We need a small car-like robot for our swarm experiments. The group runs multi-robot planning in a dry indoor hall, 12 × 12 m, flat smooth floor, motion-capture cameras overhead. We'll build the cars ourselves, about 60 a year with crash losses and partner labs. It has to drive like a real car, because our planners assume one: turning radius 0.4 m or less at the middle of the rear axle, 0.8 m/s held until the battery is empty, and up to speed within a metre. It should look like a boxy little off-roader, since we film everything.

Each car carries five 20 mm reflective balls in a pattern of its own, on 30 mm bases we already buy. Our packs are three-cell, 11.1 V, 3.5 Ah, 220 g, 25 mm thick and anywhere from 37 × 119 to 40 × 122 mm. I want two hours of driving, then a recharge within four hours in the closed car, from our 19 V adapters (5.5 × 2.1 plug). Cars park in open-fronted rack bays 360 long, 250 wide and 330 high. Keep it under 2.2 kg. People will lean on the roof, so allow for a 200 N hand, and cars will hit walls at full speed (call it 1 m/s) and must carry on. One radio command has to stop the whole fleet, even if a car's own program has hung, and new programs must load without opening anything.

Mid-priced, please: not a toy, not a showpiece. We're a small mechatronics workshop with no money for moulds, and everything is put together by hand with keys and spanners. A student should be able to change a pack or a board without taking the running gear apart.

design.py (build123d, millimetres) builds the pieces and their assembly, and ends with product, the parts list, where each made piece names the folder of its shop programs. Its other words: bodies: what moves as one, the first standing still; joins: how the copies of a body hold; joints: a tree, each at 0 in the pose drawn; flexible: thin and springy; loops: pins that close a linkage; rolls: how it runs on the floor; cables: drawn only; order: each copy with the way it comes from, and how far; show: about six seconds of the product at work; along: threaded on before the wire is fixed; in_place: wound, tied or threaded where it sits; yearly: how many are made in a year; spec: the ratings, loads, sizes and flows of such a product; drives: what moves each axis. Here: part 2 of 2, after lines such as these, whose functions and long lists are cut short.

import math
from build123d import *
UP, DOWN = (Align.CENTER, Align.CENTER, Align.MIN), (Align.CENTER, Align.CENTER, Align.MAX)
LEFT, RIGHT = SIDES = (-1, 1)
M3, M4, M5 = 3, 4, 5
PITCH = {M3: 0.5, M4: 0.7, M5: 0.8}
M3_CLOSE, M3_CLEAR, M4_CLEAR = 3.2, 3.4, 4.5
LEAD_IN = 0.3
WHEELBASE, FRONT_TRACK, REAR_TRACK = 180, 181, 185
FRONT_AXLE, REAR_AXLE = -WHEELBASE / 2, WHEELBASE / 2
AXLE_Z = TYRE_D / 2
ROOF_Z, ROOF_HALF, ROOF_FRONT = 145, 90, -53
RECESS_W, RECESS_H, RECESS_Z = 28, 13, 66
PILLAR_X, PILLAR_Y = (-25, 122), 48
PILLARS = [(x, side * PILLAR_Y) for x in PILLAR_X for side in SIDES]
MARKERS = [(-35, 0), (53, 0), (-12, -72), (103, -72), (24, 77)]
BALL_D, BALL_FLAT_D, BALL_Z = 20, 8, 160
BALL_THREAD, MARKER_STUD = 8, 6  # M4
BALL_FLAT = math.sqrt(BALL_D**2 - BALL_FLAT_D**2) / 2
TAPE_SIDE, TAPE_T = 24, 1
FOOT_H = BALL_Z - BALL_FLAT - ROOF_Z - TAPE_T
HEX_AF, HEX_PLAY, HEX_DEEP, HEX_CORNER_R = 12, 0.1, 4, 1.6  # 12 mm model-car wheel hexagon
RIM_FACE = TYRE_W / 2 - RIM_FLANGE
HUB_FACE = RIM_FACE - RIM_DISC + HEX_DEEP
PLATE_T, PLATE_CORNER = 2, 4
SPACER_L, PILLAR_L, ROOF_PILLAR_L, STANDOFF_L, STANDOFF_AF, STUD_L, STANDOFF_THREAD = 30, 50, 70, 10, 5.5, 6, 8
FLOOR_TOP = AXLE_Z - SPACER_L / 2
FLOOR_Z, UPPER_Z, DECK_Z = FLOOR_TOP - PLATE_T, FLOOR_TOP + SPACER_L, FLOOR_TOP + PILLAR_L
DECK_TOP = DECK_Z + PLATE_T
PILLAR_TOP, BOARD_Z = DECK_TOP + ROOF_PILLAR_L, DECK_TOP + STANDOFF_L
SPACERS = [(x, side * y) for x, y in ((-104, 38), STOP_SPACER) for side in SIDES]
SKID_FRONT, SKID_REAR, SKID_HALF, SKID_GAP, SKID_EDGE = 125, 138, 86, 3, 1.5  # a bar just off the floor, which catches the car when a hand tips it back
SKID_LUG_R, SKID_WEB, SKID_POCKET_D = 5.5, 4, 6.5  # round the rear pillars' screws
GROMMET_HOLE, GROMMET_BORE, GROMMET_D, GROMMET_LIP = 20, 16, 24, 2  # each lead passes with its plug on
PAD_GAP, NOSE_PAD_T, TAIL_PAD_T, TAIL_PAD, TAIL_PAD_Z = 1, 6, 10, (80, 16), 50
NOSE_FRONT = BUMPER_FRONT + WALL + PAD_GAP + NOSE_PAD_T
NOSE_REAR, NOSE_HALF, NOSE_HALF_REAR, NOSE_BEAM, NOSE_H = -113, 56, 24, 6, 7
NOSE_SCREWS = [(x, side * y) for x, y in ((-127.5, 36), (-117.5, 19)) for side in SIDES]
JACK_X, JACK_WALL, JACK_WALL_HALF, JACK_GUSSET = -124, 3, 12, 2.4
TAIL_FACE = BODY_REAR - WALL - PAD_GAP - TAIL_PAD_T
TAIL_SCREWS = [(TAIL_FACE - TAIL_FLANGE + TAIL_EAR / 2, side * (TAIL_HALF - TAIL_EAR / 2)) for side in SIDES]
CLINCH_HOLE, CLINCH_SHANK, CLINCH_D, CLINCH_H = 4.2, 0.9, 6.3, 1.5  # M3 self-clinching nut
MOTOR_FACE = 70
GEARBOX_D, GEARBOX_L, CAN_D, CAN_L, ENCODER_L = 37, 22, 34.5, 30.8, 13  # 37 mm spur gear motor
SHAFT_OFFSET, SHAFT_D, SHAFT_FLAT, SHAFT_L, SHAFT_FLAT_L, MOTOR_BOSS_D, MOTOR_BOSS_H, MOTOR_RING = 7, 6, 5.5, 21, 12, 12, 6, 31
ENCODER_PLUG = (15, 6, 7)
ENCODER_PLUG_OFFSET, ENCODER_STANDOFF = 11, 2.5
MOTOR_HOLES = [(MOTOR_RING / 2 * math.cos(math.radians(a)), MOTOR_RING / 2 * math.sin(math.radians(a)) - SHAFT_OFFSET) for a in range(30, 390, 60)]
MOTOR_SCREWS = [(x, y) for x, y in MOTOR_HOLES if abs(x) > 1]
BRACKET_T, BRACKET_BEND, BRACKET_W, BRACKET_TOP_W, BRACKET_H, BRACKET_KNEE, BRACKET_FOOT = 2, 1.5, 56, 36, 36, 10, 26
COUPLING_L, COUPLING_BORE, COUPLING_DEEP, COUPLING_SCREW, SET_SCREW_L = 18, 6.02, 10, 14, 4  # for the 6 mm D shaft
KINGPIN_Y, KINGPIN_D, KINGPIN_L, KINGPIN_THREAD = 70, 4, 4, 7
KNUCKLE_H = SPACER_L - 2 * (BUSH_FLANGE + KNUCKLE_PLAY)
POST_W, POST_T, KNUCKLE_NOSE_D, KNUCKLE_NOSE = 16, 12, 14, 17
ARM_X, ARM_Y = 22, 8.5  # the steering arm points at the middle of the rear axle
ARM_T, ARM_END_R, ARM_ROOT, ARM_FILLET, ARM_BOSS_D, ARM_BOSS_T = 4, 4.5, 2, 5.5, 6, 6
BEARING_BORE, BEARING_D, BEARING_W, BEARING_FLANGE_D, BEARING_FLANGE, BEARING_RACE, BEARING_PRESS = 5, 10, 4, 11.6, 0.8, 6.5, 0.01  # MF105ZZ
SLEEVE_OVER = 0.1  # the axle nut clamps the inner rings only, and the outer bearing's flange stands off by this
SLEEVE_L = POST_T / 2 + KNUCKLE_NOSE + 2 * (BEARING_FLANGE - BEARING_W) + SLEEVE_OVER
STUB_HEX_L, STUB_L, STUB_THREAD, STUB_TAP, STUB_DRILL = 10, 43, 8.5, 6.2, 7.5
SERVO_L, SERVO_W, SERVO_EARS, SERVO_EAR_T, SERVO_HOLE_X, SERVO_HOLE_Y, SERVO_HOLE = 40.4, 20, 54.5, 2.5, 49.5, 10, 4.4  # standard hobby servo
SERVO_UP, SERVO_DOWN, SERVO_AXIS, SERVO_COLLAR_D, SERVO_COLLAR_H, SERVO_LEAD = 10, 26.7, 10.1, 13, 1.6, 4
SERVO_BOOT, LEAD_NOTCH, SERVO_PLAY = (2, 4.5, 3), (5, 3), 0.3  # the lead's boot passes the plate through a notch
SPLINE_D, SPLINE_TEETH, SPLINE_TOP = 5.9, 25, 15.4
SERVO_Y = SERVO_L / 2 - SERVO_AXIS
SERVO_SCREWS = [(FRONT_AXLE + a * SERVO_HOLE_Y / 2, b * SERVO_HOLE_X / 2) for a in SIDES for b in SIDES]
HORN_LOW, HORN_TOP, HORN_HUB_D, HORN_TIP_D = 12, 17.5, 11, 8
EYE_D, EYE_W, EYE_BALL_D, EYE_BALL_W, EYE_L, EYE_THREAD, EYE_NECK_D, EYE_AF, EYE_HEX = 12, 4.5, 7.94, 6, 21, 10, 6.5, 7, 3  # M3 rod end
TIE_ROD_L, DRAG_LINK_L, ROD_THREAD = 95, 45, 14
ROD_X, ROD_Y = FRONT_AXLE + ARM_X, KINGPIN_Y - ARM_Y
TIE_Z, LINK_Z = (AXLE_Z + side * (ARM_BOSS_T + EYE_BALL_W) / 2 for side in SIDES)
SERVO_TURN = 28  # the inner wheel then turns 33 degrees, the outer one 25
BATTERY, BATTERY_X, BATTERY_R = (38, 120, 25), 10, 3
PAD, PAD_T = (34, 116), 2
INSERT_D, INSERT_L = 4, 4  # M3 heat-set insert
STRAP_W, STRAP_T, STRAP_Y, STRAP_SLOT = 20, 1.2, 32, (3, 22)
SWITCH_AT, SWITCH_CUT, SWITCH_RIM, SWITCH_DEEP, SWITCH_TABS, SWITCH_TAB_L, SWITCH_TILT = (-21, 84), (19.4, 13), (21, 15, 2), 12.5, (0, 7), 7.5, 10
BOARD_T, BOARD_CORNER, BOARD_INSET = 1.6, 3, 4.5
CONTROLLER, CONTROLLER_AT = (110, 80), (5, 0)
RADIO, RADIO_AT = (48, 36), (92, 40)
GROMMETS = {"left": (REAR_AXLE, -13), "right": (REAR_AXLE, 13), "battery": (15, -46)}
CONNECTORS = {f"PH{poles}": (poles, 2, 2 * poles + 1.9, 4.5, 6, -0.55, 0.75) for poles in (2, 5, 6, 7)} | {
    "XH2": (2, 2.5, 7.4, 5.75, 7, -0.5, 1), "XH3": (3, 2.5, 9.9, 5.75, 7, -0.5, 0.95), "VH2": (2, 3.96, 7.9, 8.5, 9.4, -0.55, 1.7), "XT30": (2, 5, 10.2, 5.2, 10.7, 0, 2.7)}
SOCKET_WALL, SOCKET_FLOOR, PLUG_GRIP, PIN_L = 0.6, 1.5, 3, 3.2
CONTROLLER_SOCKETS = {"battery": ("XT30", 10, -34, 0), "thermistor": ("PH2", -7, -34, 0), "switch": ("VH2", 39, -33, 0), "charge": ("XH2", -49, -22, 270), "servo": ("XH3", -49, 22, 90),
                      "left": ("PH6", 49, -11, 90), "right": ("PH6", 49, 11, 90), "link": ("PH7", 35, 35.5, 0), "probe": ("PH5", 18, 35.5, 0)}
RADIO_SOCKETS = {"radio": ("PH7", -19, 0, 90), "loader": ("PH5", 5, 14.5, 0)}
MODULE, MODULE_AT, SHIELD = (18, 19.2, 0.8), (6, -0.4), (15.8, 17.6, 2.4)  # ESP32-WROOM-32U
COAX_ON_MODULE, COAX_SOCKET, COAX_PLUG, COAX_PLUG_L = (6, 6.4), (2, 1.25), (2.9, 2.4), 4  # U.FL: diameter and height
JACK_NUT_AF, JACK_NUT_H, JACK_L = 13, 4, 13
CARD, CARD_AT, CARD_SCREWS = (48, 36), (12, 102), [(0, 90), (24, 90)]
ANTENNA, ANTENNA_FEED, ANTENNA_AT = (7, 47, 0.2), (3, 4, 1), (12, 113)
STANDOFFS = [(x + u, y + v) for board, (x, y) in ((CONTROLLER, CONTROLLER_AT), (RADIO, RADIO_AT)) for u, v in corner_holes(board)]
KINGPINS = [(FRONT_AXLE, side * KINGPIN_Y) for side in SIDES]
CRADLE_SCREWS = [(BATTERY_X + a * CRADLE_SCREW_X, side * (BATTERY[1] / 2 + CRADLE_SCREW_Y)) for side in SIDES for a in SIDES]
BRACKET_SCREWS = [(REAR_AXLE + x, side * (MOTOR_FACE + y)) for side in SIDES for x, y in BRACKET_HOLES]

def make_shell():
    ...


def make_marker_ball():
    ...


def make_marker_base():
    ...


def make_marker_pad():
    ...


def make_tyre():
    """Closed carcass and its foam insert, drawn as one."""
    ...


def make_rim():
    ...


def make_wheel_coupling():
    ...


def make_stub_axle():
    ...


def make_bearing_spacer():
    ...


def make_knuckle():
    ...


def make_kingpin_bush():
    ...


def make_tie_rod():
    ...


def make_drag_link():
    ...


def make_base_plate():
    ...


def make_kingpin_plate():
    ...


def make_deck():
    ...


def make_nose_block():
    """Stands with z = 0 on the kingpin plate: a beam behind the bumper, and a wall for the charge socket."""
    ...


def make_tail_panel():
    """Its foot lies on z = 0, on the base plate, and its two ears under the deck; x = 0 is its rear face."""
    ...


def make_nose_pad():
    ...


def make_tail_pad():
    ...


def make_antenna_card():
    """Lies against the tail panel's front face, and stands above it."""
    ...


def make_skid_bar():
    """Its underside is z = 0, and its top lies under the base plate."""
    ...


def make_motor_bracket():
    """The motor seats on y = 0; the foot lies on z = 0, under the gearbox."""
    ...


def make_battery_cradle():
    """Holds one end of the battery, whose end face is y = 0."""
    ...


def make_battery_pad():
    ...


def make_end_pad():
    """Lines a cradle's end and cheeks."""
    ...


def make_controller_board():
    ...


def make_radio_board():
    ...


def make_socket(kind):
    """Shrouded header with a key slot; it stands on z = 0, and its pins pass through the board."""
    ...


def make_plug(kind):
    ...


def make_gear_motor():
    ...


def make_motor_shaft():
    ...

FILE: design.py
def make_servo_case():
    """The ears' underside lies on z = 0, and the output turns about z."""
    with BuildPart() as case:
        with BuildSketch(Plane.XY.offset(-SERVO_DOWN)):
            with Locations((-SERVO_Y, 0)):
                RectangleRounded(SERVO_L, SERVO_W, 1)
        extrude(amount=SERVO_UP + SERVO_DOWN)
        for z in (SERVO_UP - 5, 9 - SERVO_DOWN):  # seams between lid, middle and floor
            with BuildSketch(Plane.XY.offset(z)):
                with Locations((-SERVO_Y, 0)):
                    Rectangle(SERVO_L + 1, SERVO_W + 1)
                    Rectangle(SERVO_L - 0.5, SERVO_W - 0.5, mode=Mode.SUBTRACT)
            extrude(amount=0.25, mode=Mode.SUBTRACT)
        with BuildSketch():
            with Locations((-SERVO_Y, 0)):
                RectangleRounded(SERVO_EARS, SERVO_W, 1.6)
                with GridLocations(SERVO_HOLE_X, SERVO_HOLE_Y, 2, 2):
                    Circle(SERVO_HOLE / 2, mode=Mode.SUBTRACT)
        extrude(amount=SERVO_EAR_T)
        with BuildSketch(Plane.XY.offset(SERVO_UP)):
            Circle(SERVO_COLLAR_D / 2)
            with Locations((-8, 0)):
                Circle(5)
        extrude(amount=SERVO_COLLAR_H)
        with Locations((0, 0, SERVO_UP + SERVO_COLLAR_H)):
            Hole(SPLINE_D / 2 + 0.04, 6)
        with Locations((SERVO_AXIS, 0, SERVO_LEAD - SERVO_DOWN)):
            Box(*SERVO_BOOT, align=(Align.MIN, Align.CENTER, Align.CENTER))  # where the lead comes out
        fillet(case.edges().filter_by(Axis.Z).filter_by_position(Axis.X, SERVO_AXIS + SERVO_BOOT[0] - 0.1, SERVO_AXIS + SERVO_BOOT[0] + 0.1), 1)
    return case.part


def spline():
    with BuildSketch() as teeth:
        Circle(SPLINE_D / 2)
        with PolarLocations(SPLINE_D / 2, SPLINE_TEETH):
            Rectangle(0.6, 0.3, mode=Mode.SUBTRACT)
    return teeth.sketch


def make_servo_output():
    teeth = spline()
    with BuildPart() as output:
        with Locations((0, 0, HORN_LOW)):
            Cylinder(SPLINE_D / 2, HORN_LOW - SERVO_UP - SERVO_COLLAR_H + 6, align=DOWN)
        extrude(Plane.XY.offset(HORN_LOW) * teeth, amount=SPLINE_TOP - HORN_LOW)
        with Locations((0, 0, SPLINE_TOP)):
            Hole(M3 / 2, 5)
    return output.part


def make_servo_horn():
    teeth = spline()
    with BuildPart() as horn:
        with BuildSketch(Plane.XY.offset(HORN_TOP)):
            Circle(HORN_HUB_D / 2)
            SlotCenterPoint((0, ARM_X / 2), (0, ARM_X), HORN_TIP_D)
        extrude(amount=HORN_LOW + 1 - HORN_TOP)
        with Locations((0, 0, HORN_LOW)):
            Cylinder(HORN_HUB_D / 2, 1, align=UP)
            Hole(M3_CLOSE / 2)
        with Locations((0, ARM_X, HORN_LOW)):
            Cylinder(ARM_BOSS_D / 2, 1, align=UP)
            Hole(M3 / 2)
        extrude(Plane.XY.offset(HORN_LOW) * teeth, amount=SPLINE_TOP - HORN_LOW, mode=Mode.SUBTRACT)
    return horn.part


def make_rod_end():
    """The ball's bore runs along y, and the shank points to -z."""
    with BuildPart() as body:
        Cylinder(EYE_D / 2, EYE_W, rotation=(90, 0, 0))
        fillet(body.edges().filter_by(GeomType.CIRCLE), 0.7)
        with Locations((0, 0, -EYE_L)):
            Cylinder(EYE_NECK_D / 2, EYE_L - (EYE_BALL_D + EYE_D) / 4, align=UP)
        with BuildSketch(Plane.XY.offset(-EYE_L)):
            RegularPolygon(EYE_AF / 2, 6, major_radius=False)
        extrude(amount=EYE_HEX)
        with Locations((0, 0, -EYE_L)):
            Cylinder(M3 / 2, EYE_THREAD, align=UP, mode=Mode.SUBTRACT)
        Sphere(EYE_BALL_D / 2 + 0.03, mode=Mode.SUBTRACT)
    return body.part


def make_rod_end_ball():
    with BuildPart() as ball:
        Sphere(EYE_BALL_D / 2)
        Box(EYE_D, EYE_BALL_W, EYE_D, mode=Mode.INTERSECT)
        Cylinder(M3 / 2, EYE_D, rotation=(90, 0, 0), mode=Mode.SUBTRACT)
    return ball.part


def make_bearing_outer():
    """Outer ring with balls and shields; the flange seats on z = 0 and the ring lies below."""
    with BuildPart() as ring:
        Cylinder(BEARING_FLANGE_D / 2, BEARING_FLANGE, align=UP)
        Cylinder(BEARING_D / 2, BEARING_W - BEARING_FLANGE, align=DOWN)
        Hole(BEARING_RACE / 2 + 0.03)
        with Locations((0, 0, BEARING_FLANGE), (0, 0, BEARING_FLANGE - BEARING_W)):
            Cylinder(BEARING_D / 2 - 0.6, 0.4, mode=Mode.SUBTRACT)
    return ring.part


def make_bearing_inner():
    with BuildPart() as ring:
        with Locations((0, 0, BEARING_FLANGE)):
            Cylinder(BEARING_RACE / 2, BEARING_W, align=DOWN)
        Hole(BEARING_BORE / 2)
    return ring.part


def make_battery():
    with BuildPart() as pack:
        Box(*BATTERY, align=UP)
        fillet(pack.edges(), BATTERY_R)
    return pack.part


def make_battery_strap():
    """Hook-and-loop band round battery, pad and floor; z = 0 is the floor's underside."""
    high = PLATE_T + PAD_T + BATTERY[2]
    with BuildPart() as strap:
        with BuildSketch(Plane.XZ) as loop:
            Rectangle(BATTERY[0], high, align=(Align.CENTER, Align.MIN))
            fillet(loop.vertices().group_by(Axis.Y)[-1], BATTERY_R)
            inside = loop.face()
            offset(amount=STRAP_T)
            add(inside, mode=Mode.SUBTRACT)
            with Locations((0, high + STRAP_T)):  # the overlap
                Rectangle(BATTERY[0] - 2 * BATTERY_R, STRAP_T, align=(Align.CENTER, Align.MIN))
        extrude(amount=STRAP_W / 2, both=True)
    return strap.part


def make_switch_housing():
    length, width = SWITCH_CUT
    with BuildPart() as housing:
        Box(*SWITCH_RIM, align=UP)
        fillet(housing.edges().filter_by(Axis.Z), 1)
        chamfer(housing.faces().sort_by(Axis.Z)[-1].edges(), 0.5)
        Box(length - 0.3, width - 0.3, SWITCH_DEEP, align=DOWN)
        with BuildSketch(Plane.XZ):  # snap wedges
            end = length / 2 - 0.2
            Polygon((end, 0.3 - PLATE_T), (end + 0.75, -PLATE_T - 0.9), (end, -8), align=None)
            mirror(about=Plane.YZ)
        extrude(amount=3, both=True)
        with Locations((0, 0, -4.6)):  # well for the rocker
            Box(length - 2.5, width - 1.7, length, align=UP, mode=Mode.SUBTRACT)
        with Locations((0, 0, SWITCH_RIM[2] / 2)):
            Cylinder(0.65, width - 0.8, rotation=(90, 0, 0), mode=Mode.SUBTRACT)
        with Locations(*[(x, 0, -SWITCH_DEEP) for x in SWITCH_TABS]):
            Box(0.8, 4.8, SWITCH_TAB_L, align=DOWN)
    return housing.part


def make_switch_rocker():
    """About its pivot, level."""
    r, top = SWITCH_CUT[0] / 2 - 1.4, 1.3
    rise = top + r * math.tan(math.radians(SWITCH_TILT))
    with BuildPart() as rocker:
        with BuildSketch(Plane.XZ):
            Circle(r)
            Polygon((0, top), (-r, rise), (-r, -2), (r, -2), (r, rise), align=None, mode=Mode.INTERSECT)
        extrude(amount=SWITCH_CUT[1] / 2 - 1, both=True)
        Cylinder(0.6, SWITCH_CUT[1] - 0.9, rotation=(90, 0, 0))
    return rocker.part


def make_charge_socket():
    with BuildPart() as jack:
        Cylinder(5, 2, align=UP)
        Cylinder(4, 8, align=DOWN)
        Cylinder(3.25, JACK_L, align=DOWN)
        with Locations((0, 0, 2)):
            Hole(2.85, 9)
        with Locations((0, 0, -7)):
            Cylinder(1, 8, align=UP)
    return jack.part


def make_antenna():
    """Flexible strip, stuck down on z = 0; its lead is soldered to the middle."""
    with BuildPart() as antenna:
        Box(*ANTENNA, align=UP)
        Box(*ANTENNA_FEED, align=UP)
    return antenna.part


def make_grommet():
    """The panel lies from z = 0 to its thickness."""
    with BuildPart() as grommet:
        with Locations((0, 0, -GROMMET_LIP / 2), (0, 0, PLATE_T + GROMMET_LIP / 2)):
            Cylinder(GROMMET_D / 2, GROMMET_LIP)
        fillet(grommet.edges().filter_by(GeomType.CIRCLE), 0.8)
        Cylinder(GROMMET_HOLE / 2, PLATE_T, align=UP)
        Hole(GROMMET_BORE / 2)
    return grommet.part


def make_radio_module():
    with BuildPart() as module:
        Box(*MODULE, align=UP)
        with Locations((0, 0, MODULE[2])):
            Box(*SHIELD, align=UP)
        with Locations((*COAX_ON_MODULE, MODULE[2])):
            Box(2 * COAX_PLUG[0], 2 * COAX_PLUG[0], SHIELD[2], align=UP, mode=Mode.SUBTRACT)
            Cylinder(COAX_SOCKET[0] / 2, COAX_SOCKET[1], align=UP)
    return module.part


def make_coax_plug():
    """Its lead leaves toward +x."""
    d, high = COAX_PLUG
    with BuildPart() as plug:
        Cylinder(d / 2, high, align=UP)
        with Locations((0, 0, high)):
            Box(COAX_PLUG_L, d / 2, d / 2, align=(Align.MIN, Align.CENTER, Align.MAX))
        Cylinder(COAX_SOCKET[0] / 2, COAX_SOCKET[1], align=UP, mode=Mode.SUBTRACT)
    return plug.part


# ---------------------------------------------------------------- standard fasteners

def make_screw(d, length, head, across, high, key):
    """The head bears on z = 0 and the shank points down; a set screw's top is z = 0."""
    with BuildPart() as screw:
        Cylinder(d / 2, length, align=DOWN)
        chamfer(screw.edges().group_by(Axis.Z)[0], 0.12 * d)
        if head == "cap":
            Cylinder(across / 2, high, align=UP)
            chamfer(screw.edges().group_by(Axis.Z)[-1], 0.08 * d)
        elif head == "button":
            with BuildSketch(Plane.XZ):
                with BuildLine():
                    Polyline((0.4 * d, high), (0, high), (0, 0), (across / 2, 0), (across / 2, 0.15 * high))
                    RadiusArc((across / 2, 0.15 * high), (0.4 * d, high), -0.6 * across)
                make_face()
            revolve(axis=Axis.Z)
        with BuildSketch(Plane.XY.offset(high)):
            RegularPolygon(key / 2, 6, major_radius=False)
        extrude(amount=-0.35 * d, mode=Mode.SUBTRACT)
    return screw.part


def make_nut(d, flats, high, overall=0):
    """A hexagon on z = 0; a lock nut's collar reaches to overall."""
    with BuildPart() as nut:
        Cylinder(0.58 * flats, high, align=UP)
        chamfer(nut.edges().filter_by(GeomType.CIRCLE), 0.075 * flats)
        with BuildSketch():
            RegularPolygon(flats / 2, 6, major_radius=False)
        extrude(amount=high, mode=Mode.INTERSECT)
        if overall:
            Cylinder(0.47 * flats, overall, align=UP)
            fillet(nut.edges().group_by(Axis.Z)[-1], 0.07 * flats)
        Hole(d / 2)
    return nut.part


def make_standoff(length, stud=0):
    deep = min(STANDOFF_THREAD, length / 2)
    with BuildPart() as standoff:
        with BuildSketch():
            RegularPolygon(STANDOFF_AF / 2, 6, major_radius=False, rotation=30)
        extrude(amount=length)
        with Locations((0, 0, length)):
            Cylinder(M3 / 2, deep, align=DOWN, mode=Mode.SUBTRACT)
        if stud:
            Cylinder(M3 / 2, stud, align=DOWN)
        else:
            Cylinder(M3 / 2, deep, align=UP, mode=Mode.SUBTRACT)
    return standoff.part


def make_insert():
    with BuildPart() as insert:
        Cylinder(INSERT_D / 2, INSERT_L, align=DOWN)
        Hole(M3 / 2)
    return insert.part


def make_clinch_nut():
    with BuildPart() as nut:
        Cylinder(CLINCH_D / 2, CLINCH_H, align=UP)
        Cylinder(CLINCH_HOLE / 2, CLINCH_SHANK, align=DOWN)
        Hole(M3 / 2)
    return nut.part


def make_kingpin():
    """Shoulder screw: the shoulder seats on z = 0."""
    with BuildPart() as pin:
        Cylinder(M3 / 2, KINGPIN_THREAD, align=DOWN)
        chamfer(pin.edges().group_by(Axis.Z)[0], LEAD_IN)
        Cylinder(KINGPIN_D / 2, KINGPIN_L, align=UP)
        with Locations((0, 0, KINGPIN_L)):
            Cylinder(3.5, 3, align=UP)
        chamfer(pin.edges().group_by(Axis.Z)[-1], LEAD_IN)
        with BuildSketch(pin.faces().sort_by(Axis.Z)[-1]):
            RegularPolygon(1, 6, major_radius=False)
        extrude(amount=-1.5, mode=Mode.SUBTRACT)
    return pin.part


# ---------------------------------------------------------------- places

FLIP, HALF_TURN = Rot(180, 0, 0), Rot(0, 0, 180)


def outward(x, y, side, z=AXLE_Z):
    """On an axle, y from the middle: z points out of that side, and y points down."""
    return Pos(x, side * y, z) * Rot(0, 0, 90 - 90 * side) * Rot(-90, 0, 0)


WHEELS = [outward(x, track / 2, side) * HALF_TURN for x, track in ((FRONT_AXLE, FRONT_TRACK), (REAR_AXLE, REAR_TRACK)) for side in SIDES]
HUBS = [wheel * Pos(0, 0, HUB_FACE) for wheel in WHEELS]
MOTORS = [outward(REAR_AXLE, MOTOR_FACE, side) for side in SIDES]
INNER_SEATS = [outward(FRONT_AXLE, KINGPIN_Y - POST_T / 2, side) * FLIP for side in SIDES]
OUTER_SEATS = [outward(FRONT_AXLE, KINGPIN_Y + KNUCKLE_NOSE + SLEEVE_OVER, side) for side in SIDES]
SERVO = Plane((FRONT_AXLE, SERVO_Y, UPPER_Z), x_dir=(0, 1, 0), z_dir=(0, 0, -1)).location
CRADLES = [Pos(BATTERY_X, side * BATTERY[1] / 2, FLOOR_TOP) * Rot(0, 0, 90 - 90 * side) for side in SIDES]
SWITCH = Plane((TAIL_FACE, *SWITCH_AT), x_dir=(0, 0, 1), z_dir=(1, 0, 0)).location
JACK = Pos(JACK_X, 0, RECESS_Z) * Rot(0, -90, 0)
ANTENNA_SEAT = Pos(TAIL_FACE - 2 * PLATE_T, *ANTENNA_AT) * Rot(0, -90, 0)
RADIO_MODULE = Pos(*RADIO_AT, BOARD_Z + BOARD_T) * Pos(*MODULE_AT)
COAX = RADIO_MODULE * Pos(*COAX_ON_MODULE, MODULE[2])
# tie rod left and right, drag link at the knuckle and at the horn: y, z, and the way the eye faces
EYE_PLACES = [(-ROD_Y, TIE_Z, LEFT), (ROD_Y, TIE_Z, RIGHT), (-ROD_Y, LINK_Z, LEFT), (SERVO_Y, LINK_Z, RIGHT)]
EYES = [outward(ROD_X, side * y, side, z) for y, z, side in EYE_PLACES]
SOCKETS = {name: Pos(u + x, v + y, BOARD_Z + BOARD_T) * Rot(0, 0, turn)
           for sockets, (u, v) in ((CONTROLLER_SOCKETS, CONTROLLER_AT), (RADIO_SOCKETS, RADIO_AT)) for name, (_, x, y, turn) in sockets.items()}

if __name__ == "__main__":
    button_m3, long_button_m3 = (make_screw(M3, length, "button", 5.7, 1.65, 2) for length in (6, 10))
    cap_m3 = {length: make_screw(M3, length, "cap", 5.5, 3, 2.5) for length in (5, 10, 20, 25)}
    button_m4 = {length: make_screw(M4, length, "button", 7.6, 2.2, 2.5) for length in (8, 12)}
    set_m3, clinch_m3 = make_screw(M3, SET_SCREW_L, "set", M3, 0, 1.5), make_clinch_nut()
    jam_nut, lock_m3, lock_m4, lock_m5 = make_nut(M3, 5.5, 1.5), make_nut(M3, 5.5, 2.4, 4), make_nut(M4, 7, 3.2, 5), make_nut(M5, 8, 4.7, 6.2)
    spacer, pillar, roof_pillar, standoff = make_standoff(SPACER_L), make_standoff(PILLAR_L), make_standoff(ROOF_PILLAR_L, STUD_L), make_standoff(STANDOFF_L)
    tyre, rim, coupling, stub, sleeve = make_tyre(), make_rim(), make_wheel_coupling(), make_stub_axle(), make_bearing_spacer()
    knuckle, bush, kingpin, outer_ring, inner_ring = make_knuckle(), make_kingpin_bush(), make_kingpin(), make_bearing_outer(), make_bearing_inner()
    bracket, motor, shaft, eye, eye_ball = make_motor_bracket(), make_gear_motor(), make_motor_shaft(), make_rod_end(), make_rod_end_ball()
    ball, foot, tape = make_marker_ball(), make_marker_base(), make_marker_pad()
    cradle, insert, strap, grommet, end_pad = make_battery_cradle(), make_insert(), make_battery_strap(), make_grommet(), make_end_pad()
    socket, plug = ({kind: make(kind) for kind in CONNECTORS} for make in (make_socket, make_plug))
    assembly = Compound(children=[
        Pos(0, 0, FLOOR_Z) * make_base_plate(),  # Base plate-1
        Pos(0, 0, UPPER_Z) * make_kingpin_plate(),  # Kingpin plate-1
        *[Pos(x, y, FLOOR_TOP) * FLIP * bush for x, y in KINGPINS],  # Kingpin bush
        *[Pos(x, y, UPPER_Z) * bush for x, y in KINGPINS],  # Kingpin bush
        *[Pos(x, y, FLOOR_TOP) * spacer for x, y in SPACERS],  # Axle spacer
        *[Pos(x, y, FLOOR_Z) * FLIP * button_m3 for x, y in SPACERS],  # Spacer screw
        *[Pos(x, y, UPPER_Z + PLATE_T) * button_m3 for x, y in SPACERS],  # Spacer screw
        *[Pos(FRONT_AXLE, side * KINGPIN_Y, AXLE_Z) * Rot(90 - 90 * side, 0, 0) * knuckle for side in SIDES],  # Knuckle
        *[Pos(x, y, AXLE_Z - KNUCKLE_H / 2) * FLIP * kingpin for x, y in KINGPINS],  # Kingpin
        *[Pos(x, y, AXLE_Z + KNUCKLE_H / 2) * kingpin for x, y in KINGPINS],  # Kingpin
        *[seat * outer_ring for seat in INNER_SEATS + OUTER_SEATS],  # Bearing outer ring
        *[seat * inner_ring for seat in INNER_SEATS + OUTER_SEATS],  # Bearing inner ring
        *[seat * Pos(0, 0, BEARING_FLANGE - BEARING_W - SLEEVE_L) * sleeve for seat in OUTER_SEATS],  # Bearing spacer
        *[hub * stub for hub in HUBS[:2]],  # Stub axle
        *[seat * Pos(0, 0, BEARING_FLANGE) * lock_m5 for seat in INNER_SEATS],  # Axle nut
        SERVO * make_servo_case(),  # Servo case-1
        SERVO * make_servo_output(),  # Servo output-1
        SERVO * make_servo_horn(),  # Servo horn-1
        SERVO * Pos(0, 0, HORN_TOP) * button_m3,  # Horn screw-1
        *[Pos(x, y, UPPER_Z + PLATE_T) * button_m4[12] for x, y in SERVO_SCREWS],  # Servo screw
        *[Pos(x, y, UPPER_Z - SERVO_EAR_T) * FLIP * lock_m4 for x, y in SERVO_SCREWS],  # Servo nut
        Pos(0, 0, UPPER_Z + PLATE_T) * make_nose_block(),  # Nose block-1
        *[Pos(x, y, UPPER_Z + PLATE_T) * FLIP * insert for x, y in NOSE_SCREWS],  # Nose insert
        *[Pos(x, y, UPPER_Z) * FLIP * button_m3 for x, y in NOSE_SCREWS],  # Nose screw
        Plane.YZ.offset(NOSE_FRONT - NOSE_PAD_T).location * Pos(0, UPPER_Z + PLATE_T + NOSE_H / 2) * make_nose_pad(),  # Nose pad-1
        Pos(ROD_X, 0, TIE_Z) * Rot(90, 0, 0) * make_tie_rod(),  # Tie rod-1
        Pos(ROD_X, (SERVO_Y - ROD_Y) / 2, LINK_Z) * Rot(90, 0, 0) * make_drag_link(),  # Drag link-1
        *[place * eye for place in EYES],  # Rod end
        *[place * eye_ball for place in EYES],  # Rod end ball
        *[place * Pos(0, 0, -EYE_L) * FLIP * jam_nut for place in EYES],  # Jam nut
        Pos(ROD_X, -ROD_Y, LINK_Z + EYE_BALL_W / 2) * cap_m3[25],  # Left arm bolt-1
        Pos(ROD_X, ROD_Y, AXLE_Z + ARM_BOSS_T / 2) * cap_m3[20],  # Right arm bolt-1
        *[Pos(ROD_X, side * ROD_Y, TIE_Z - EYE_BALL_W / 2) * FLIP * lock_m3 for side in SIDES],  # Arm nut
        Pos(ROD_X, SERVO_Y, LINK_Z + EYE_BALL_W / 2) * cap_m3[10],  # Link screw-1
        *[Pos(REAR_AXLE, side * MOTOR_FACE, FLOOR_TOP) * Rot(0, 0, 90 - 90 * side) * bracket for side in SIDES],  # Motor bracket
        *[Pos(x, y, FLOOR_Z) * FLIP * long_button_m3 for x, y in BRACKET_SCREWS],  # Bracket screw
        *[Pos(x, y, FLOOR_TOP + BRACKET_T) * lock_m3 for x, y in BRACKET_SCREWS],  # Bracket nut
        *[place * motor for place in MOTORS],  # Gear motor
        *[place * HALF_TURN * shaft for place in MOTORS],  # Motor shaft
        *[place * Pos(x, y, BRACKET_T) * cap_m3[5] for place in MOTORS for x, y in MOTOR_SCREWS],  # Motor screw
        *[hub * coupling for hub in HUBS[2:]],  # Wheel coupling
        *[hub * Pos(0, SHAFT_FLAT - SHAFT_D / 2 + SET_SCREW_L, -COUPLING_SCREW) * Rot(-90, 0, 0) * set_m3 for hub in HUBS[2:]],  # Set screw
        *[wheel * rim for wheel in WHEELS],  # Rim
        *[wheel * tyre for wheel in WHEELS],  # Tyre
        *[wheel * Pos(0, 0, RIM_FACE) * button_m4[8] for wheel in WHEELS],  # Wheel screw
        *[place * cradle for place in CRADLES],  # Battery cradle
        *[place * end_pad for place in CRADLES],  # End pad
        *[Pos(x, y, FLOOR_TOP) * FLIP * insert for x, y in CRADLE_SCREWS],  # Cradle insert
        *[Pos(x, y, FLOOR_Z) * FLIP * button_m3 for x, y in CRADLE_SCREWS],  # Cradle screw
        Pos(BATTERY_X, 0, FLOOR_TOP) * make_battery_pad(),  # Battery pad-1
        Pos(BATTERY_X, 0, FLOOR_TOP + PAD_T) * make_battery(),  # Battery-1
        *[Pos(BATTERY_X, side * STRAP_Y, FLOOR_Z) * strap for side in SIDES],  # Battery strap
        Pos(TAIL_FACE, 0, FLOOR_TOP) * make_tail_panel(),  # Tail panel-1
        *[Pos(x, y, FLOOR_TOP + PLATE_T) * clinch_m3 for x, y in TAIL_SCREWS],  # Tail nut
        *[Pos(x, y, DECK_Z - PLATE_T) * FLIP * clinch_m3 for x, y in TAIL_SCREWS],  # Tail nut
        *[Pos(TAIL_FACE, y, z) * Rot(0, 90, 0) * clinch_m3 for y, z in CARD_SCREWS],  # Tail nut
        *[Pos(x, y, FLOOR_Z) * FLIP * button_m3 for x, y in TAIL_SCREWS],  # Tail screw
        *[Pos(x, y, DECK_TOP) * button_m3 for x, y in TAIL_SCREWS],  # Tail screw
        *[Pos(TAIL_FACE - 2 * PLATE_T, y, z) * Rot(0, -90, 0) * button_m3 for y, z in CARD_SCREWS],  # Tail screw
        Plane.YZ.offset(TAIL_FACE).location * Pos(0, TAIL_PAD_Z) * make_tail_pad(),  # Tail pad-1
        SWITCH * make_switch_housing(),  # Switch housing-1
        SWITCH * Pos(0, 0, SWITCH_RIM[2] / 2) * Rot(0, SWITCH_TILT, 0) * make_switch_rocker(),  # Switch rocker-1
        *[Pos(x, y, FLOOR_TOP) * pillar for x, y in PILLARS],  # Deck pillar
        *[Pos(x, y, FLOOR_Z) * FLIP * button_m3 for x, y in PILLARS[:2]],  # Pillar screw
        Pos(0, 0, SKID_GAP) * make_skid_bar(),  # Skid bar-1
        *[Pos(x, y, FLOOR_Z - SKID_WEB) * FLIP * long_button_m3 for x, y in PILLARS[2:]],  # Skid screw
        Pos(0, 0, DECK_Z) * make_deck(),  # Deck-1
        *[Pos(x, y, DECK_Z) * grommet for x, y in GROMMETS.values()],  # Grommet
        *[Pos(x, y, DECK_TOP) * standoff for x, y in STANDOFFS],  # Board standoff
        *[Pos(x, y, DECK_Z) * FLIP * button_m3 for x, y in STANDOFFS],  # Standoff screw
        Pos(*CONTROLLER_AT, BOARD_Z) * make_controller_board(),  # Controller board-1
        Pos(*RADIO_AT, BOARD_Z) * make_radio_board(),  # Radio board-1
        *[Pos(x, y, BOARD_Z + BOARD_T) * button_m3 for x, y in STANDOFFS],  # Board screw
        SOCKETS["battery"] * socket["XT30"],  # Battery socket-1
        SOCKETS["battery"] * plug["XT30"],  # Battery plug-1
        SOCKETS["thermistor"] * socket["PH2"],  # Thermistor socket-1
        SOCKETS["thermistor"] * plug["PH2"],  # Thermistor plug-1
        SOCKETS["switch"] * socket["VH2"],  # Switch socket-1
        SOCKETS["switch"] * plug["VH2"],  # Switch plug-1
        SOCKETS["charge"] * socket["XH2"],  # Charge lead socket-1
        SOCKETS["charge"] * plug["XH2"],  # Charge lead plug-1
        SOCKETS["servo"] * socket["XH3"],  # Servo socket-1
        SOCKETS["servo"] * plug["XH3"],  # Servo plug-1
        *[SOCKETS[name] * socket["PH6"] for name in ("left", "right")],  # Motor socket
        *[SOCKETS[name] * plug["PH6"] for name in ("left", "right")],  # Motor plug
        *[SOCKETS[name] * socket["PH7"] for name in ("link", "radio")],  # Link socket
        *[SOCKETS[name] * plug["PH7"] for name in ("link", "radio")],  # Link plug
        *[SOCKETS[name] * socket["PH5"] for name in ("probe", "loader")],  # Programming socket
        RADIO_MODULE * make_radio_module(),  # Radio module-1
        COAX * make_coax_plug(),  # Coax plug-1
        *[Pos(x, y, DECK_TOP) * roof_pillar for x, y in PILLARS],  # Roof pillar
        Pos(0, 0, 0) * make_shell(),  # Shell-1
        *[Pos(x, y, ROOF_Z) * cap_m3[10] for x, y in PILLARS],  # Roof screw
        JACK * make_charge_socket(),  # Charge socket-1
        JACK * Pos(0, 0, -JACK_WALL) * FLIP * make_nut(8, JACK_NUT_AF, JACK_NUT_H),  # Charge socket nut-1
        Plane.YZ.offset(TAIL_FACE - 2 * PLATE_T).location * Pos(*CARD_AT) * make_antenna_card(),  # Antenna card-1
        ANTENNA_SEAT * make_antenna(),  # Antenna-1
        *[Pos(x, y, ROOF_Z) * tape for x, y in MARKERS],  # Marker pad
        *[Pos(x, y, ROOF_Z + TAPE_T) * foot for x, y in MARKERS],  # Marker base
        *[Pos(x, y, BALL_Z) * ball for x, y in MARKERS],  # Marker ball
    ])


# ---------------------------------------------------------------- product

def copies(name, *numbers):
    return [f"{name}-{n}" for n in numbers]


def first(name, count):
    return copies(name, *range(1, count + 1))


def thread(d, start, end, male=False, pitch=None):
    """Between two points, or two heights on the z axis."""
    start, end = (p if isinstance(p, tuple) else (0, 0, p) for p in (start, end))
    return {"male": male, "d": d, "pitch": pitch or PITCH[d], "from": start, "to": end}


def made(folder, material, finish, *threads):
    return {"folder": folder, "material": material, "finish": finish} | ({"threads": list(threads)} if threads else {})


def bought(name, material, finish, grams, *threads):
    return {"bought": name, "material": material, "finish": finish, "grams": grams} | ({"threads": list(threads)} if threads else {})


def standoff_of(metal, length, grams):
    deep = min(STANDOFF_THREAD, length / 2)
    return bought(f"hexagon standoff M3 x {length}, female-female, 5.5 across flats, {metal}", metal, metal, grams, thread(M3, 0, deep), thread(M3, length, length - deep))


def put(what, way, travel):
    return {"put": what if isinstance(what, list) else [what], "from": way, "travel": travel}


ABOVE, BELOW, AHEAD, BEHIND = (0, 0, 1), (0, 0, -1), (-1, 0, 0), (1, 0, 0)
ACROSS = (0, 1, 0)
MOTOR_NAME = "gear motor 37 mm, 12 V, 1:30, 330 rpm, 0.08 N m, 3.2 A stalled, encoder"
SERVO_NAME = "hobby servo standard 60 g, digital, 180 deg, 2 N m, with aluminium horn"
EYE_NAME = "female rod end M3, right-hand, bore 3, 2.4 kN"
BEARING_NAME = "flanged ball bearing MF105ZZ 5 x 10 x 4"
SWITCH_NAME = "snap-in rocker switch KCD1 21 x 15, 1-pole, 10 A"
WHEEL_NAME = "model-car wheel 65 x 25, 12 mm hexagon: plated rim, rubber tyre with foam insert"
BRIGHT_M3 = {"bought": "ISO7380 M3x6", "finish": "stainless steel"}
# piece's name, standard, finish, grams of each half
PLUGS = [("Battery", "XT30U 2-pole, 15 A", "yellow plastic", 1), ("Switch", "JST VH 2-pole, 10 A", "white plastic", 0.7), ("Charge lead", "JST XH 2-pole, 3 A", "white plastic", 0.3),
         ("Servo", "JST XH 3-pole, 3 A", "white plastic", 0.4), ("Motor", "JST PH 6-pole, 2 A", "white plastic", 0.4), ("Link", "JST PH 7-pole, 2 A", "white plastic", 0.5),
         ("Thermistor", "JST PH 2-pole, 2 A", "white plastic", 0.2)]
CONTROLLER_LEADS = ["Battery {}-1", "Thermistor {}-1", "Switch {}-1", "Charge lead {}-1", "Servo {}-1", "Motor {}-1", "Motor {}-2", "Link {}-1"]
ALL_LEADS = [*CONTROLLER_LEADS, "Link {}-2"]
ON_CONTROLLER = [*[lead.format("socket") for lead in CONTROLLER_LEADS], "Programming socket-1"]
ON_RADIO = ["Link socket-2", "Programming socket-2", "Radio module-1"]


def wires(colours, d, *route):
    """Wires side by side along a route of (point, direction, step from one wire to the next)."""
    middle = (len(colours) - 1) / 2
    return [{"d": d, "finish": f"{colour} plastic", "through": [["frame", [p + (k - middle) * s for p, s in zip(point, step)], way] for point, way, step in route]} for k, colour in enumerate(colours)]


def into_plug(name, turn=1):
    """The end of a route, down into a plug."""
    kind = (CONTROLLER_SOCKETS | RADIO_SOCKETS)[name][0]
    _, pitch, _, _, height, *_ = CONNECTORS[kind]
    place = SOCKETS[name]
    return tuple((place * Pos(0, 0, height + PLUG_GRIP)).position), BELOW, tuple((place * Pos(turn * pitch, 0, 0)).position - place.position)


def through_grommet(name, step, aside=0):
    x, y = GROMMETS[name]
    return [((x + aside, y, z), ABOVE, step) for z in (DECK_Z - GROMMET_LIP - 1, DECK_TOP + GROMMET_LIP + 1)]


def battery_lead(colours, d, aside, over_x, plug):
    """From the pack's left end up through its grommet, and over into a plug."""
    x, step = GROMMETS["battery"][0] + aside, (1.4 * d, 0, 0)
    return wires(colours, d, ((x, BATTERY_END, 31), (0, -1, 0), step), ((x, BATTERY_END - 11, 42), ABOVE, step), ((x, BATTERY_END + 2, 53), (0, 1, 0.4), step),
                 *through_grommet("battery", step, aside), ((x, -54, 94), ABOVE, step), ((over_x, -44, 106), ACROSS, step), into_plug(plug))


def motor_lead(name, side):
    y = side * (MOTOR_FACE - GEARBOX_L - CAN_L - ENCODER_STANDOFF - ENCODER_PLUG[2] / 2)
    start = (REAR_AXLE, y, AXLE_Z + SHAFT_OFFSET + ENCODER_PLUG_OFFSET + ENCODER_PLUG[1] / 2)
    return wires(("red", "black", "yellow", "green", "blue", "white"), 1.2, (start, ABOVE, (2, 0, 0)), *through_grommet(name, (1.25, 0, 0)),
                 ((84, y, 100), (-0.6, 0, 1), (0.9, 0.9, 0.5)), ((68, y, 110), AHEAD, (0, 1.4, 0)), into_plug(name))

def knuckle_steps(n, side):
    out, inward = (0, side, 0), (0, -side, 0)
    return [{"put": [f"Knuckle-{n}"]}, put([f"Bearing outer ring-{n}", f"Bearing inner ring-{n}"], inward, 10), put(f"Bearing spacer-{n}", out, 25),
            put([f"Bearing outer ring-{n + 2}", f"Bearing inner ring-{n + 2}"], out, 10), put(f"Stub axle-{n}", out, 40), put(f"Axle nut-{n}", inward, 12)]


def drive_steps(n, side):
    out = (0, side, 0)
    return [{"put": [f"Motor bracket-{n}"]}, put([f"Gear motor-{n}", f"Motor shaft-{n}"], (0, -side, 0), 30), put(copies("Motor screw", *range(4 * n - 3, 4 * n + 1)), out, 10),
            put(f"Wheel coupling-{n}", out, 20), put(f"Set screw-{n}", ABOVE, 8)]


def rod_steps(rod, a, b):
    return [{"put": [rod]}, put(f"Jam nut-{a}", (0, -1, 0), 12), put(f"Jam nut-{b}", ACROSS, 12),
            put([f"Rod end-{a}", f"Rod end ball-{a}"], (0, -1, 0), 12), put([f"Rod end-{b}", f"Rod end ball-{b}"], ACROSS, 12)]


def wheel_copies(n):
    return [f"Rim-{n}", f"Tyre-{n}", f"Wheel screw-{n}"]


def front_wheel(n):
    return [f"Stub axle-{n}", *copies("Bearing inner ring", n, n + 2), f"Bearing spacer-{n}", f"Axle nut-{n}", *wheel_copies(n)]


def rear_wheel(n):
    return [f"Motor shaft-{n}", f"Wheel coupling-{n}", f"Set screw-{n}", *wheel_copies(n + 2)]


def knuckle_copies(n):
    return [f"Knuckle-{n}", *copies("Kingpin", n, n + 2), *copies("Bearing outer ring", n, n + 2), f"Rod end ball-{n}", f"Arm nut-{n}"]


def hinge(name, on, moves, at, axis, **more):
    return {"name": name, "type": "hinge", "on": on, "moves": moves, "at": at, "axis": axis, **more}


NAMED_SIDES = [(1, "left", LEFT), (2, "right", RIGHT)]
WHEEL_SIDES = list(enumerate(SIDES + SIDES, 1))
BATTERY_END = -BATTERY[1] / 2

product = {
    "name": "Swarm research car",
    "yearly": 60,
    "pieces": {
        "Shell": made("shell", "PA12", "#e5202c paint"),
        "Base plate": made("base_plate", "aluminium 6061-T6", "black anodised"),
        "Kingpin plate": made("kingpin_plate", "aluminium 6061-T6", "black anodised"),
        "Deck": made("deck", "aluminium 6061-T6", "black anodised"),
        "Nose block": made("nose_block", "PETG", "black plastic"),
        "Nose pad": made("nose_pad", "foam", "black foam"),
        "Tail panel": made("tail_panel", "aluminium 5052-H32", "black anodised"),
        "Tail pad": made("tail_pad", "foam", "black foam"),
        "Antenna card": made("antenna_card", "PETG", "black plastic"),
        "Skid bar": made("skid_bar", "PA12", "black plastic"),
        "Motor bracket": made("motor_bracket", "steel DC01", "zinc steel"),
        "Knuckle": made("knuckle", "aluminium 6061-T6", "black anodised", *[thread(M3, side * KNUCKLE_H / 2, side * BEARING_D / 2) for side in SIDES]),
        "Stub axle": made("stub_axle", "stainless steel 303", "stainless steel", thread(M4, 0, -STUB_TAP), thread(M5, -STUB_L, STUB_THREAD - STUB_L, male=True)),
        "Bearing spacer": made("bearing_spacer", "stainless steel 303", "stainless steel"),
        "Tie rod": made("tie_rod", "stainless steel 304", "stainless steel", *[thread(M3, side * TIE_ROD_L / 2, side * (TIE_ROD_L / 2 - ROD_THREAD), male=True) for side in SIDES]),
        "Drag link": made("drag_link", "stainless steel 304", "stainless steel", *[thread(M3, side * DRAG_LINK_L / 2, side * (DRAG_LINK_L / 2 - ROD_THREAD), male=True) for side in SIDES]),
        "Marker pad": made("marker_pad", "foam", "black foam"),
        "Battery cradle": made("battery_cradle", "PETG", "black plastic"),
        "Battery pad": made("battery_pad", "foam", "black foam"),
        "End pad": made("end_pad", "foam", "black foam"),
        "Controller board": made("controller_board", "FR4", "green"),
        "Radio board": made("radio_board", "FR4", "green"),
        "Rim": bought(WHEEL_NAME, "ABS", "chrome", 6),
        "Tyre": bought(WHEEL_NAME, "rubber", "black rubber", 29),
        "Wheel coupling": bought("brass hexagon wheel coupling 12 x 18 for a 6 mm shaft, M4", "brass", "brass", 15,
                                 thread(M4, 0, COUPLING_DEEP - COUPLING_L), thread(M3, (0, HEX_AF / 2, -COUPLING_SCREW), (0, SHAFT_D / 2, -COUPLING_SCREW))),
        "Kingpin bush": bought("flanged plain bush 4 x 5.5 x 3, flange 9.5, plastic", "filled pa6 with solid lubricant", "dark grey plastic", 0.1),
        "Marker ball": bought("motion-capture marker 20 mm, covered in retroreflective film, M4", "ABS", "#b4b0ac plastic", 4, thread(M4, -BALL_FLAT, BALL_THREAD - BALL_FLAT)),
        "Marker base": bought("motion-capture marker base 30 mm with M4 stud", "ABS", "#3a3634 plastic", 2, thread(M4, FOOT_H, FOOT_H + MARKER_STUD, male=True)),
        "Gear motor": bought(MOTOR_NAME, "steel", "zinc steel", 165, *[thread(M3, (x, y, 0), (x, y, -4)) for x, y in MOTOR_HOLES]),
        "Motor shaft": bought(MOTOR_NAME, "steel", "steel", 7),
        "Servo case": bought(SERVO_NAME, "pa6, glass-filled", "black plastic", 58.8),
        "Servo output": bought(SERVO_NAME, "brass", "brass", 1.2, thread(M3, SPLINE_TOP, SPLINE_TOP - 5)),
        "Servo horn": bought(SERVO_NAME, "aluminium", "black anodised", 3, thread(M3, (0, ARM_X, HORN_LOW), (0, ARM_X, HORN_TOP))),
        "Rod end": bought(EYE_NAME, "zinc steel", "zinc steel", 4.5, thread(M3, -EYE_L, EYE_THREAD - EYE_L)),
        "Rod end ball": bought(EYE_NAME, "bearing steel", "chrome", 1.5),
        "Bearing outer ring": bought(BEARING_NAME, "bearing steel", "steel", 1),
        "Bearing inner ring": bought(BEARING_NAME, "bearing steel", "steel", 0.4),
        "Kingpin": bought("shoulder screw 4 x 4, M3, 12.9", "alloy steel 12.9", "blackened steel", 1.5, thread(M3, 0, -KINGPIN_THREAD, male=True)),
        "Battery": bought("lithium polymer battery pack 3S 11.1 V 3.5 Ah with balancing protection board and 10k thermistor", "lithium polymer cells in shrink sleeve", "black plastic", 220),
        "Battery strap": bought("hook-and-loop battery strap 20 x 200", "fabric", "black fabric", 3) | {"flexible": True},
        "Switch housing": bought(SWITCH_NAME, "pa66", "black plastic", 3),
        "Switch rocker": bought(SWITCH_NAME, "pa66", "black plastic", 1),
        "Charge socket": {"bought": "JACK 5.5x2.1", "finish": "black plastic"},
        "Charge socket nut": {"bought": "ISO4035 M8x1"},
        "Antenna": bought("flexible adhesive antenna 2.4 GHz, 47 x 7, with U.FL lead", "polyimide", "black plastic", 0.1),
        "Grommet": bought("open rubber grommet for a 20 mm hole, bore 16, 2 mm panel", "rubber", "black rubber", 1.4),
        "Coax plug": bought("U.FL plug, crimped on the antenna's lead", "brass", "gold", 0.1),
        "Radio module": bought("ESP32-WROOM-32U module with U.FL socket, 3.3 V", "FR4", "tin", 2),
        "Programming socket": bought("JST PH 5-pole, 2 A board header", "pa66", "white plastic", 0.4),
        **{f"{name} {half}": bought(f"{standard} {sold_as}", "pa66", finish, grams) for name, standard, finish, grams in PLUGS for half, sold_as in (("socket", "board header"), ("plug", "cable plug"))},
        "Axle spacer": standoff_of("aluminium", SPACER_L, 1.9),
        "Deck pillar": standoff_of("aluminium", PILLAR_L, 3.3),
        "Board standoff": standoff_of("aluminium", STANDOFF_L, 0.6),
        "Roof pillar": bought("male-female hexagon standoff M3 x 70 + 6, 5.5 across flats, aluminium", "aluminium", "aluminium", 4.9, thread(M3, 0, -STUD_L, male=True), thread(M3, ROOF_PILLAR_L, ROOF_PILLAR_L - STANDOFF_THREAD)),
        **{name: BRIGHT_M3 for name in ("Spacer screw", "Cradle screw", "Pillar screw", "Standoff screw", "Board screw", "Horn screw", "Nose screw", "Tail screw")},
        "Bracket screw": {"bought": "ISO7380 M3x10", "finish": "stainless steel"},
        "Skid screw": {"bought": "ISO7380 M3x10", "finish": "stainless steel"},
        "Bracket nut": {"bought": "ISO10511 M3"},
        "Cradle insert": {"bought": "INSERT M3x4"},
        "Nose insert": {"bought": "INSERT M3x4"},
        "Tail nut": {"bought": "CLINCH M3"},
        "Motor screw": {"bought": "ISO4762 M3x5"},
        "Link screw": {"bought": "ISO4762 M3x10"},
        "Roof screw": {"bought": "ISO4762 M3x10", "finish": "stainless steel"},
        "Right arm bolt": {"bought": "ISO4762 M3x20"},
        "Left arm bolt": {"bought": "ISO4762 M3x25"},
        "Wheel screw": {"bought": "ISO7380 M4x8", "finish": "stainless steel"},
        "Servo screw": {"bought": "ISO7380 M4x12"},
        "Set screw": {"bought": "ISO4026 M3x4"},
        "Jam nut": {"bought": "ISO4035 M3"},
        "Arm nut": {"bought": "ISO10511 M3"},
        "Servo nut": {"bought": "ISO10511 M4"},
        "Axle nut": {"bought": "ISO7040 M5"},
    },
    "bodies": {
        "frame": ["Base plate-1"],
        "horn": ["Servo output-1", "Servo horn-1", "Horn screw-1", "Link screw-1", "Rod end ball-4"],
        "drag link": ["Drag link-1", *copies("Rod end", 3, 4), *copies("Jam nut", 3, 4)],
        "tie rod": ["Tie rod-1", *copies("Rod end", 1, 2), *copies("Jam nut", 1, 2)],
        "left knuckle": [*knuckle_copies(1), "Left arm bolt-1", "Rod end ball-3"],
        "right knuckle": [*knuckle_copies(2), "Right arm bolt-1"],
        **{f"{name} front wheel": front_wheel(n) for n, name, _ in NAMED_SIDES},
        **{f"{name} rear wheel": rear_wheel(n) for n, name, _ in NAMED_SIDES},
        "rocker": ["Switch rocker-1"],
    },
    "joins": [
        *[[f"Kingpin bush-{n}", "Base plate-1" if n < 3 else "Kingpin plate-1", "press"] for n in range(1, 5)],
        *[[f"Bearing outer ring-{n}", f"Knuckle-{n}", "press"] for n in (1, 2)],
        *[[f"Cradle insert-{n}", f"Battery cradle-{(n + 1) // 2}", "press"] for n in range(1, 5)],  # knurled, and melted in with a hot tip
        *[[insert, "Nose block-1", "press"] for insert in first("Nose insert", 4)],  # likewise
        *[[nut, "Tail panel-1", "press"] for nut in first("Tail nut", 6)],
        ["Antenna-1", "Antenna card-1", "glue"],
        *[[pad, "Base plate-1", "glue"] for pad in ("Battery pad-1", *first("End pad", 2))],  # self-adhesive, as are all pads
        ["Nose pad-1", "Nose block-1", "glue"],
        ["Tail pad-1", "Tail panel-1", "glue"],
        *[[strap, "Battery-1", "tie"] for strap in first("Battery strap", 2)],  # round battery and floor, closed by hook and loop
        ["Switch housing-1", "Tail panel-1", "snap"],
        *[[grommet, "Deck-1", "snap"] for grommet in first("Grommet", len(GROMMETS))],
        *[[part, "Controller board-1", "solder"] for part in ON_CONTROLLER],
        *[[part, "Radio board-1", "solder"] for part in ON_RADIO],
        ["Coax plug-1", "Radio module-1", "press"],  # pushed on, and held by its sprung shell
        *[[lead.format("plug"), lead.format("socket"), "press"] for lead in ALL_LEADS],  # plugged in, and held by sprung contacts and a latch or detent
        *[[f"Marker pad-{n}", held, "glue"] for n in range(1, 6) for held in ("Shell-1", f"Marker base-{n}")],
    ],
    "joints": [
        hinge("steer", "frame", "horn", (FRONT_AXLE, SERVO_Y, LINK_Z), ABOVE, range=[-SERVO_TURN, SERVO_TURN]),
        hinge("drag link eye", "horn", "drag link", (ROD_X, SERVO_Y, LINK_Z), ABOVE),
        *[hinge(f"{name} kingpin", "frame", f"{name} knuckle", (FRONT_AXLE, side * KINGPIN_Y, AXLE_Z), ABOVE) for _, name, side in NAMED_SIDES],
        hinge("tie rod eye", "left knuckle", "tie rod", (ROD_X, -ROD_Y, TIE_Z), ABOVE),
        *[hinge(f"{name} front wheel", f"{name} knuckle", f"{name} front wheel", (FRONT_AXLE, side * FRONT_TRACK / 2, AXLE_Z), (0, -1, 0)) for _, name, side in NAMED_SIDES],
        *[hinge(f"{name} rear wheel", "frame", f"{name} rear wheel", (REAR_AXLE, side * REAR_TRACK / 2, AXLE_Z), (0, -1, 0)) for _, name, side in NAMED_SIDES],
        hinge("main switch", "frame", "rocker", (TAIL_FACE + SWITCH_RIM[2] / 2, *SWITCH_AT), ACROSS, range=[0, 2 * SWITCH_TILT], holds_by=["Switch rocker-1", "Switch housing-1"]),
    ],
    "loops": [
        {"between": ["drag link", "left knuckle"], "at": (ROD_X, -ROD_Y, LINK_Z), "axis": ABOVE},
        {"between": ["tie rod", "right knuckle"], "at": (ROD_X, ROD_Y, TIE_Z), "axis": ABOVE},
    ],
    "drives": [
        {"joint": "steer", "by": ["Servo case-1", "Servo output-1"], "rated": 0.6, "peak": 1.75, "speed": 330},
        *[{"joint": f"{name} rear wheel", "by": [f"Gear motor-{n}", f"Motor shaft-{n}"], "rated": 0.08, "peak": 0.3, "speed": 1800} for n, name, _ in NAMED_SIDES],  # on 11.1 V, with the bridge's limit of 2 A
    ],
    "rolls": {"along": AHEAD, "wheels": [[f"{name} {end} wheel", f"Tyre-{n + k}"] for end, k in (("front", 0), ("rear", 2)) for n, name, _ in NAMED_SIDES]},
    # Rails:
    #   11.1 V, 8 A peak: battery, XT30 plug, 10 A fuse, main switch. The switch, in the tail, cuts every drive. A timeout brakes both bridges;
    #     on a fleet stop the radio holds the processor in reset, which opens every switch of both bridges and shuts the 6 V rail, whatever its program does.
    #     A 74LVC1G123 watchdog opens the same switches when the radio's serial line, busy at least every 50 ms, has been silent for 0.2 s.
    #   6 V, 3 A: TPS5430 for the servo.  5 V, 1 A: TPS5430, fed through a diode from switch or adapter, for the radio board and the controller's regulator.
    #   3.3 V: one AMS1117 on each board; 0.1 A for processor, inertial sensor, comparator and encoders, 0.3 A for the radio module.
    #   19 V, 1.3 A: from an adapter, through the nose socket, a 2 A fuse and a diode to the 5 V converter, and on through a blocking diode to the LT3652 charger, which starts only above 16 V.
    #   12.6 V, 1.5 A: from that charger to the fused side of the battery, while the pack's thermistor (two wires) reads 0 to 40 C.
    # Rear motors, 0.36 A rated, 3.2 A stalled: one bridge each, of four 12 A MOSFETs and two FAN3268 gate drivers, which a comparator limits to the 2 A of the plugs, by the outer two of six wires;
    #   the inner four feed the encoder and lead it to a timer input.
    # Servo, 2.6 A stalled: 6 V, ground and pulse by three wires.  Radio: 5 V, two grounds, a serial pair, reset and boot by seven wires, so that it can load
    #   the processor; coaxial lead to the antenna. Each board has a programming socket. No lead is fast to the shell, and none has a loop.
    "cables": [
        *motor_lead("left", LEFT),
        *motor_lead("right", RIGHT),
        *battery_lead(("black", "red"), 2.2, 1, GROMMETS["battery"][0], "battery"),
        *battery_lead(("white", "white"), 1, -4.5, 3, "thermistor"),
        *wires(("red", "red"), 2.2, ((TAIL_FACE - SWITCH_DEEP - SWITCH_TAB_L, SWITCH_AT[0], SWITCH_AT[1] + SWITCH_TABS[1] / 2), AHEAD, (0, 0, SWITCH_TABS[1])),
               ((88, -29, 95), (-1, -0.3, 0.5), (0, 0, 4)), ((56, -33, 106), AHEAD, (0, 0, 4)), into_plug("switch", -1)),
        *wires(("brown", "red", "orange"), 1.3, ((FRONT_AXLE, SERVO_L / 2 + SERVO_BOOT[0], UPPER_Z + SERVO_DOWN - SERVO_LEAD), ACROSS, (-1.3, 0, 0)), ((-78, 34, 78), (1, 0, 1), (0, 1.4, 0)),
               ((-55, 24, 102), BEHIND, (0, 1.6, 0)), into_plug("servo")),
        *wires(("red", "black"), 1.6, ((JACK_X + JACK_L, 0, RECESS_Z), BEHIND, (0, -3, 0)), ((-104, -3, 74), (0.3, -0.3, 1), (0, -1.8, 0)), ((-85, -13, 89), (1, -0.4, 0.5), (0, -1.8, 0)),
               ((-53, -22, 100), BEHIND, (0, -1.8, 0)), into_plug("charge")),  # over the servo's back, and too short to sag onto the rods
        *wires(("red", "black", "yellow", "green", "blue", "white", "black"), 1.2, (into_plug("link")[0], ABOVE, into_plug("link")[2]), ((57, 38, 108), BEHIND, (0, 1.4, -1)), into_plug("radio")),
        *wires(("black",), 1.13, (tuple((COAX * Pos(COAX_PLUG_L, 0, COAX_PLUG[1] - COAX_PLUG[0] / 4)).position), BEHIND, (0, 0, 0)), ((114, 38, 94), (0, -1, 0.8), (0, 0, 0)),
               (tuple((ANTENNA_SEAT * Pos(0, 0, ANTENNA_FEED[2])).position), BEHIND, (0, 0, 0))),
    ],
    # Every screw that goes into a tapped metal hole, kingpins and set screws too, is put in with medium thread locker.
    "order": [
        {"put": ["Base plate-1"]},
        put(copies("Kingpin bush", 1, 2), ABOVE, 8),
        *[step for n, name, side in NAMED_SIDES for step in ({"group": f"{name} drive", "steps": drive_steps(n, side)}, put(f"@{name} drive", ABOVE, 50))],
        put(first("Bracket screw", 8), BELOW, 14),
        put(first("Bracket nut", 8), ABOVE, 7),
        put(first("Axle spacer", 4), ABOVE, 10),
        put(first("Spacer screw", 4), BELOW, 10),
        *[step for n, name, side in NAMED_SIDES for step in ({"group": f"{name} hub", "steps": knuckle_steps(n, side)}, put(f"@{name} hub", ABOVE, 35))],
        put(first("Kingpin", 2), BELOW, 15),
        {"group": "tie rod", "steps": rod_steps("Tie rod-1", 1, 2)},
        put("@tie rod", BEHIND, 20),
        {"group": "servo bridge", "steps": [
            {"put": ["Kingpin plate-1"]}, put(copies("Kingpin bush", 3, 4), BELOW, 8), put(["Servo case-1", "Servo output-1"], BELOW, 35), put(first("Servo screw", 4), ABOVE, 15),
            put(first("Servo nut", 4), BELOW, 12), put("Servo horn-1", BELOW, 8), put("Horn screw-1", BELOW, 10),  # with the servo powered, at its middle
            {"group": "nose", "steps": [{"put": ["Nose block-1"]}, put(first("Nose insert", 4), BELOW, 8), put("Charge socket-1", AHEAD, 20), put("Charge socket nut-1", BEHIND, 15), put("Nose pad-1", AHEAD, 8)]},
            put("@nose", ABOVE, 10), put(first("Nose screw", 4), BELOW, 10)]},
        put("@servo bridge", ABOVE, 40),
        put(copies("Kingpin", 3, 4), ABOVE, 15),  # they line the plate up before it is screwed down
        put(copies("Spacer screw", 5, 6, 7, 8), ABOVE, 10),
        {"group": "drag link", "steps": rod_steps("Drag link-1", 3, 4)},
        put("@drag link", ABOVE, 45),
        put(["Left arm bolt-1", "Right arm bolt-1", "Link screw-1"], ABOVE, 30),
        put(first("Arm nut", 2), BELOW, 15),
        *[step for n in (1, 2) for step in ({"group": f"cradle {n}", "steps": [{"put": [f"Battery cradle-{n}"]}, put(copies("Cradle insert", 2 * n - 1, 2 * n), BELOW, 8)]}, put(f"@cradle {n}", ABOVE, 15))],
        put(first("Cradle screw", 4), BELOW, 10),
        put(["Battery pad-1", *first("End pad", 2)], ABOVE, 15),
        put("Battery-1", ABOVE, 30),
        {"put": first("Battery strap", 2), "in_place": "threaded"},
        put(first("Deck pillar", 4), ABOVE, 10),
        put("Skid bar-1", BELOW, 15),
        put(first("Pillar screw", 2), BELOW, 10),
        put(first("Skid screw", 2), BELOW, 22),
        {"group": "tail", "steps": [{"put": ["Tail panel-1"]}, put(copies("Tail nut", 1, 2), ABOVE, 5), put(copies("Tail nut", 3, 4), BELOW, 5), put(copies("Tail nut", 5, 6), BEHIND, 5), put("Tail pad-1", BEHIND, 12)]},
        put("@tail", BEHIND, 25),
        put(copies("Tail screw", 1, 2), BELOW, 10),
        {"group": "controller", "steps": [{"put": ["Controller board-1"]}, put(ON_CONTROLLER, ABOVE, 8)]},
        {"group": "radio", "steps": [{"put": ["Radio board-1"]}, put(ON_RADIO, ABOVE, 8)]},
        {"group": "deck", "steps": [{"put": ["Deck-1"]}, put(first("Grommet", len(GROMMETS)), ABOVE, 10), put(first("Board standoff", 8), ABOVE, 10), put(first("Standoff screw", 8), BELOW, 10)]},
        put("@deck", ABOVE, 40),
        put(copies("Tail screw", 3, 4), ABOVE, 10),
        {"group": "antenna", "steps": [{"put": ["Antenna card-1"]}, put("Antenna-1", AHEAD, 5)]},
        put("@antenna", AHEAD, 15),
        put(copies("Tail screw", 5, 6), AHEAD, 10),
        put(["Switch housing-1", "Switch rocker-1"], BEHIND, 25),
        put(first("Roof pillar", 4), ABOVE, 10),
        put("@controller", ABOVE, 70),
        put("@radio", ABOVE, 70),
        put(first("Board screw", 8), ABOVE, 10),
        put([*[lead.format("plug") for lead in ALL_LEADS], "Coax plug-1"], ABOVE, 15),
        *[step for n, side in WHEEL_SIDES for step in (put([f"Rim-{n}", f"Tyre-{n}"], (0, side, 0), 30), put(f"Wheel screw-{n}", (0, side, 0), 12))],
        put("Shell-1", ABOVE, 120),
        put(first("Roof screw", 4), ABOVE, 15),  # 0.2 N m, on nylon
        put(first("Marker pad", 5), ABOVE, 5),
        *[step for n in range(1, 6) for step in ({"group": f"marker {n}", "steps": [{"put": [f"Marker base-{n}"]}, put(f"Marker ball-{n}", ABOVE, 10)]}, put(f"@marker {n}", ABOVE, 10))],
    ],
    "show": [
        {"move": {"roll": 250}, "seconds": 1.5},
        {"move": {"steer": SERVO_TURN, "roll": 350}, "seconds": 1},
        {"move": {"steer": -SERVO_TURN, "roll": 500}, "seconds": 1.5},
        {"move": {"steer": 0, "roll": 600}, "seconds": 1},
        {"move": {"roll": 0}, "seconds": 2},
    ],
    "spec": {"grams": 1650, "volts": 11.1, "watts": 12, "run_hours": 2,
             "loads": [{"on": "Shell-1", "newtons": 200, "way": BELOW, "at": (x, 0, ROOF_Z)} for x in (PILLAR_X[0], MARKERS[1][0])]},  # a hand that leans on the roof's front, or on its middle
}
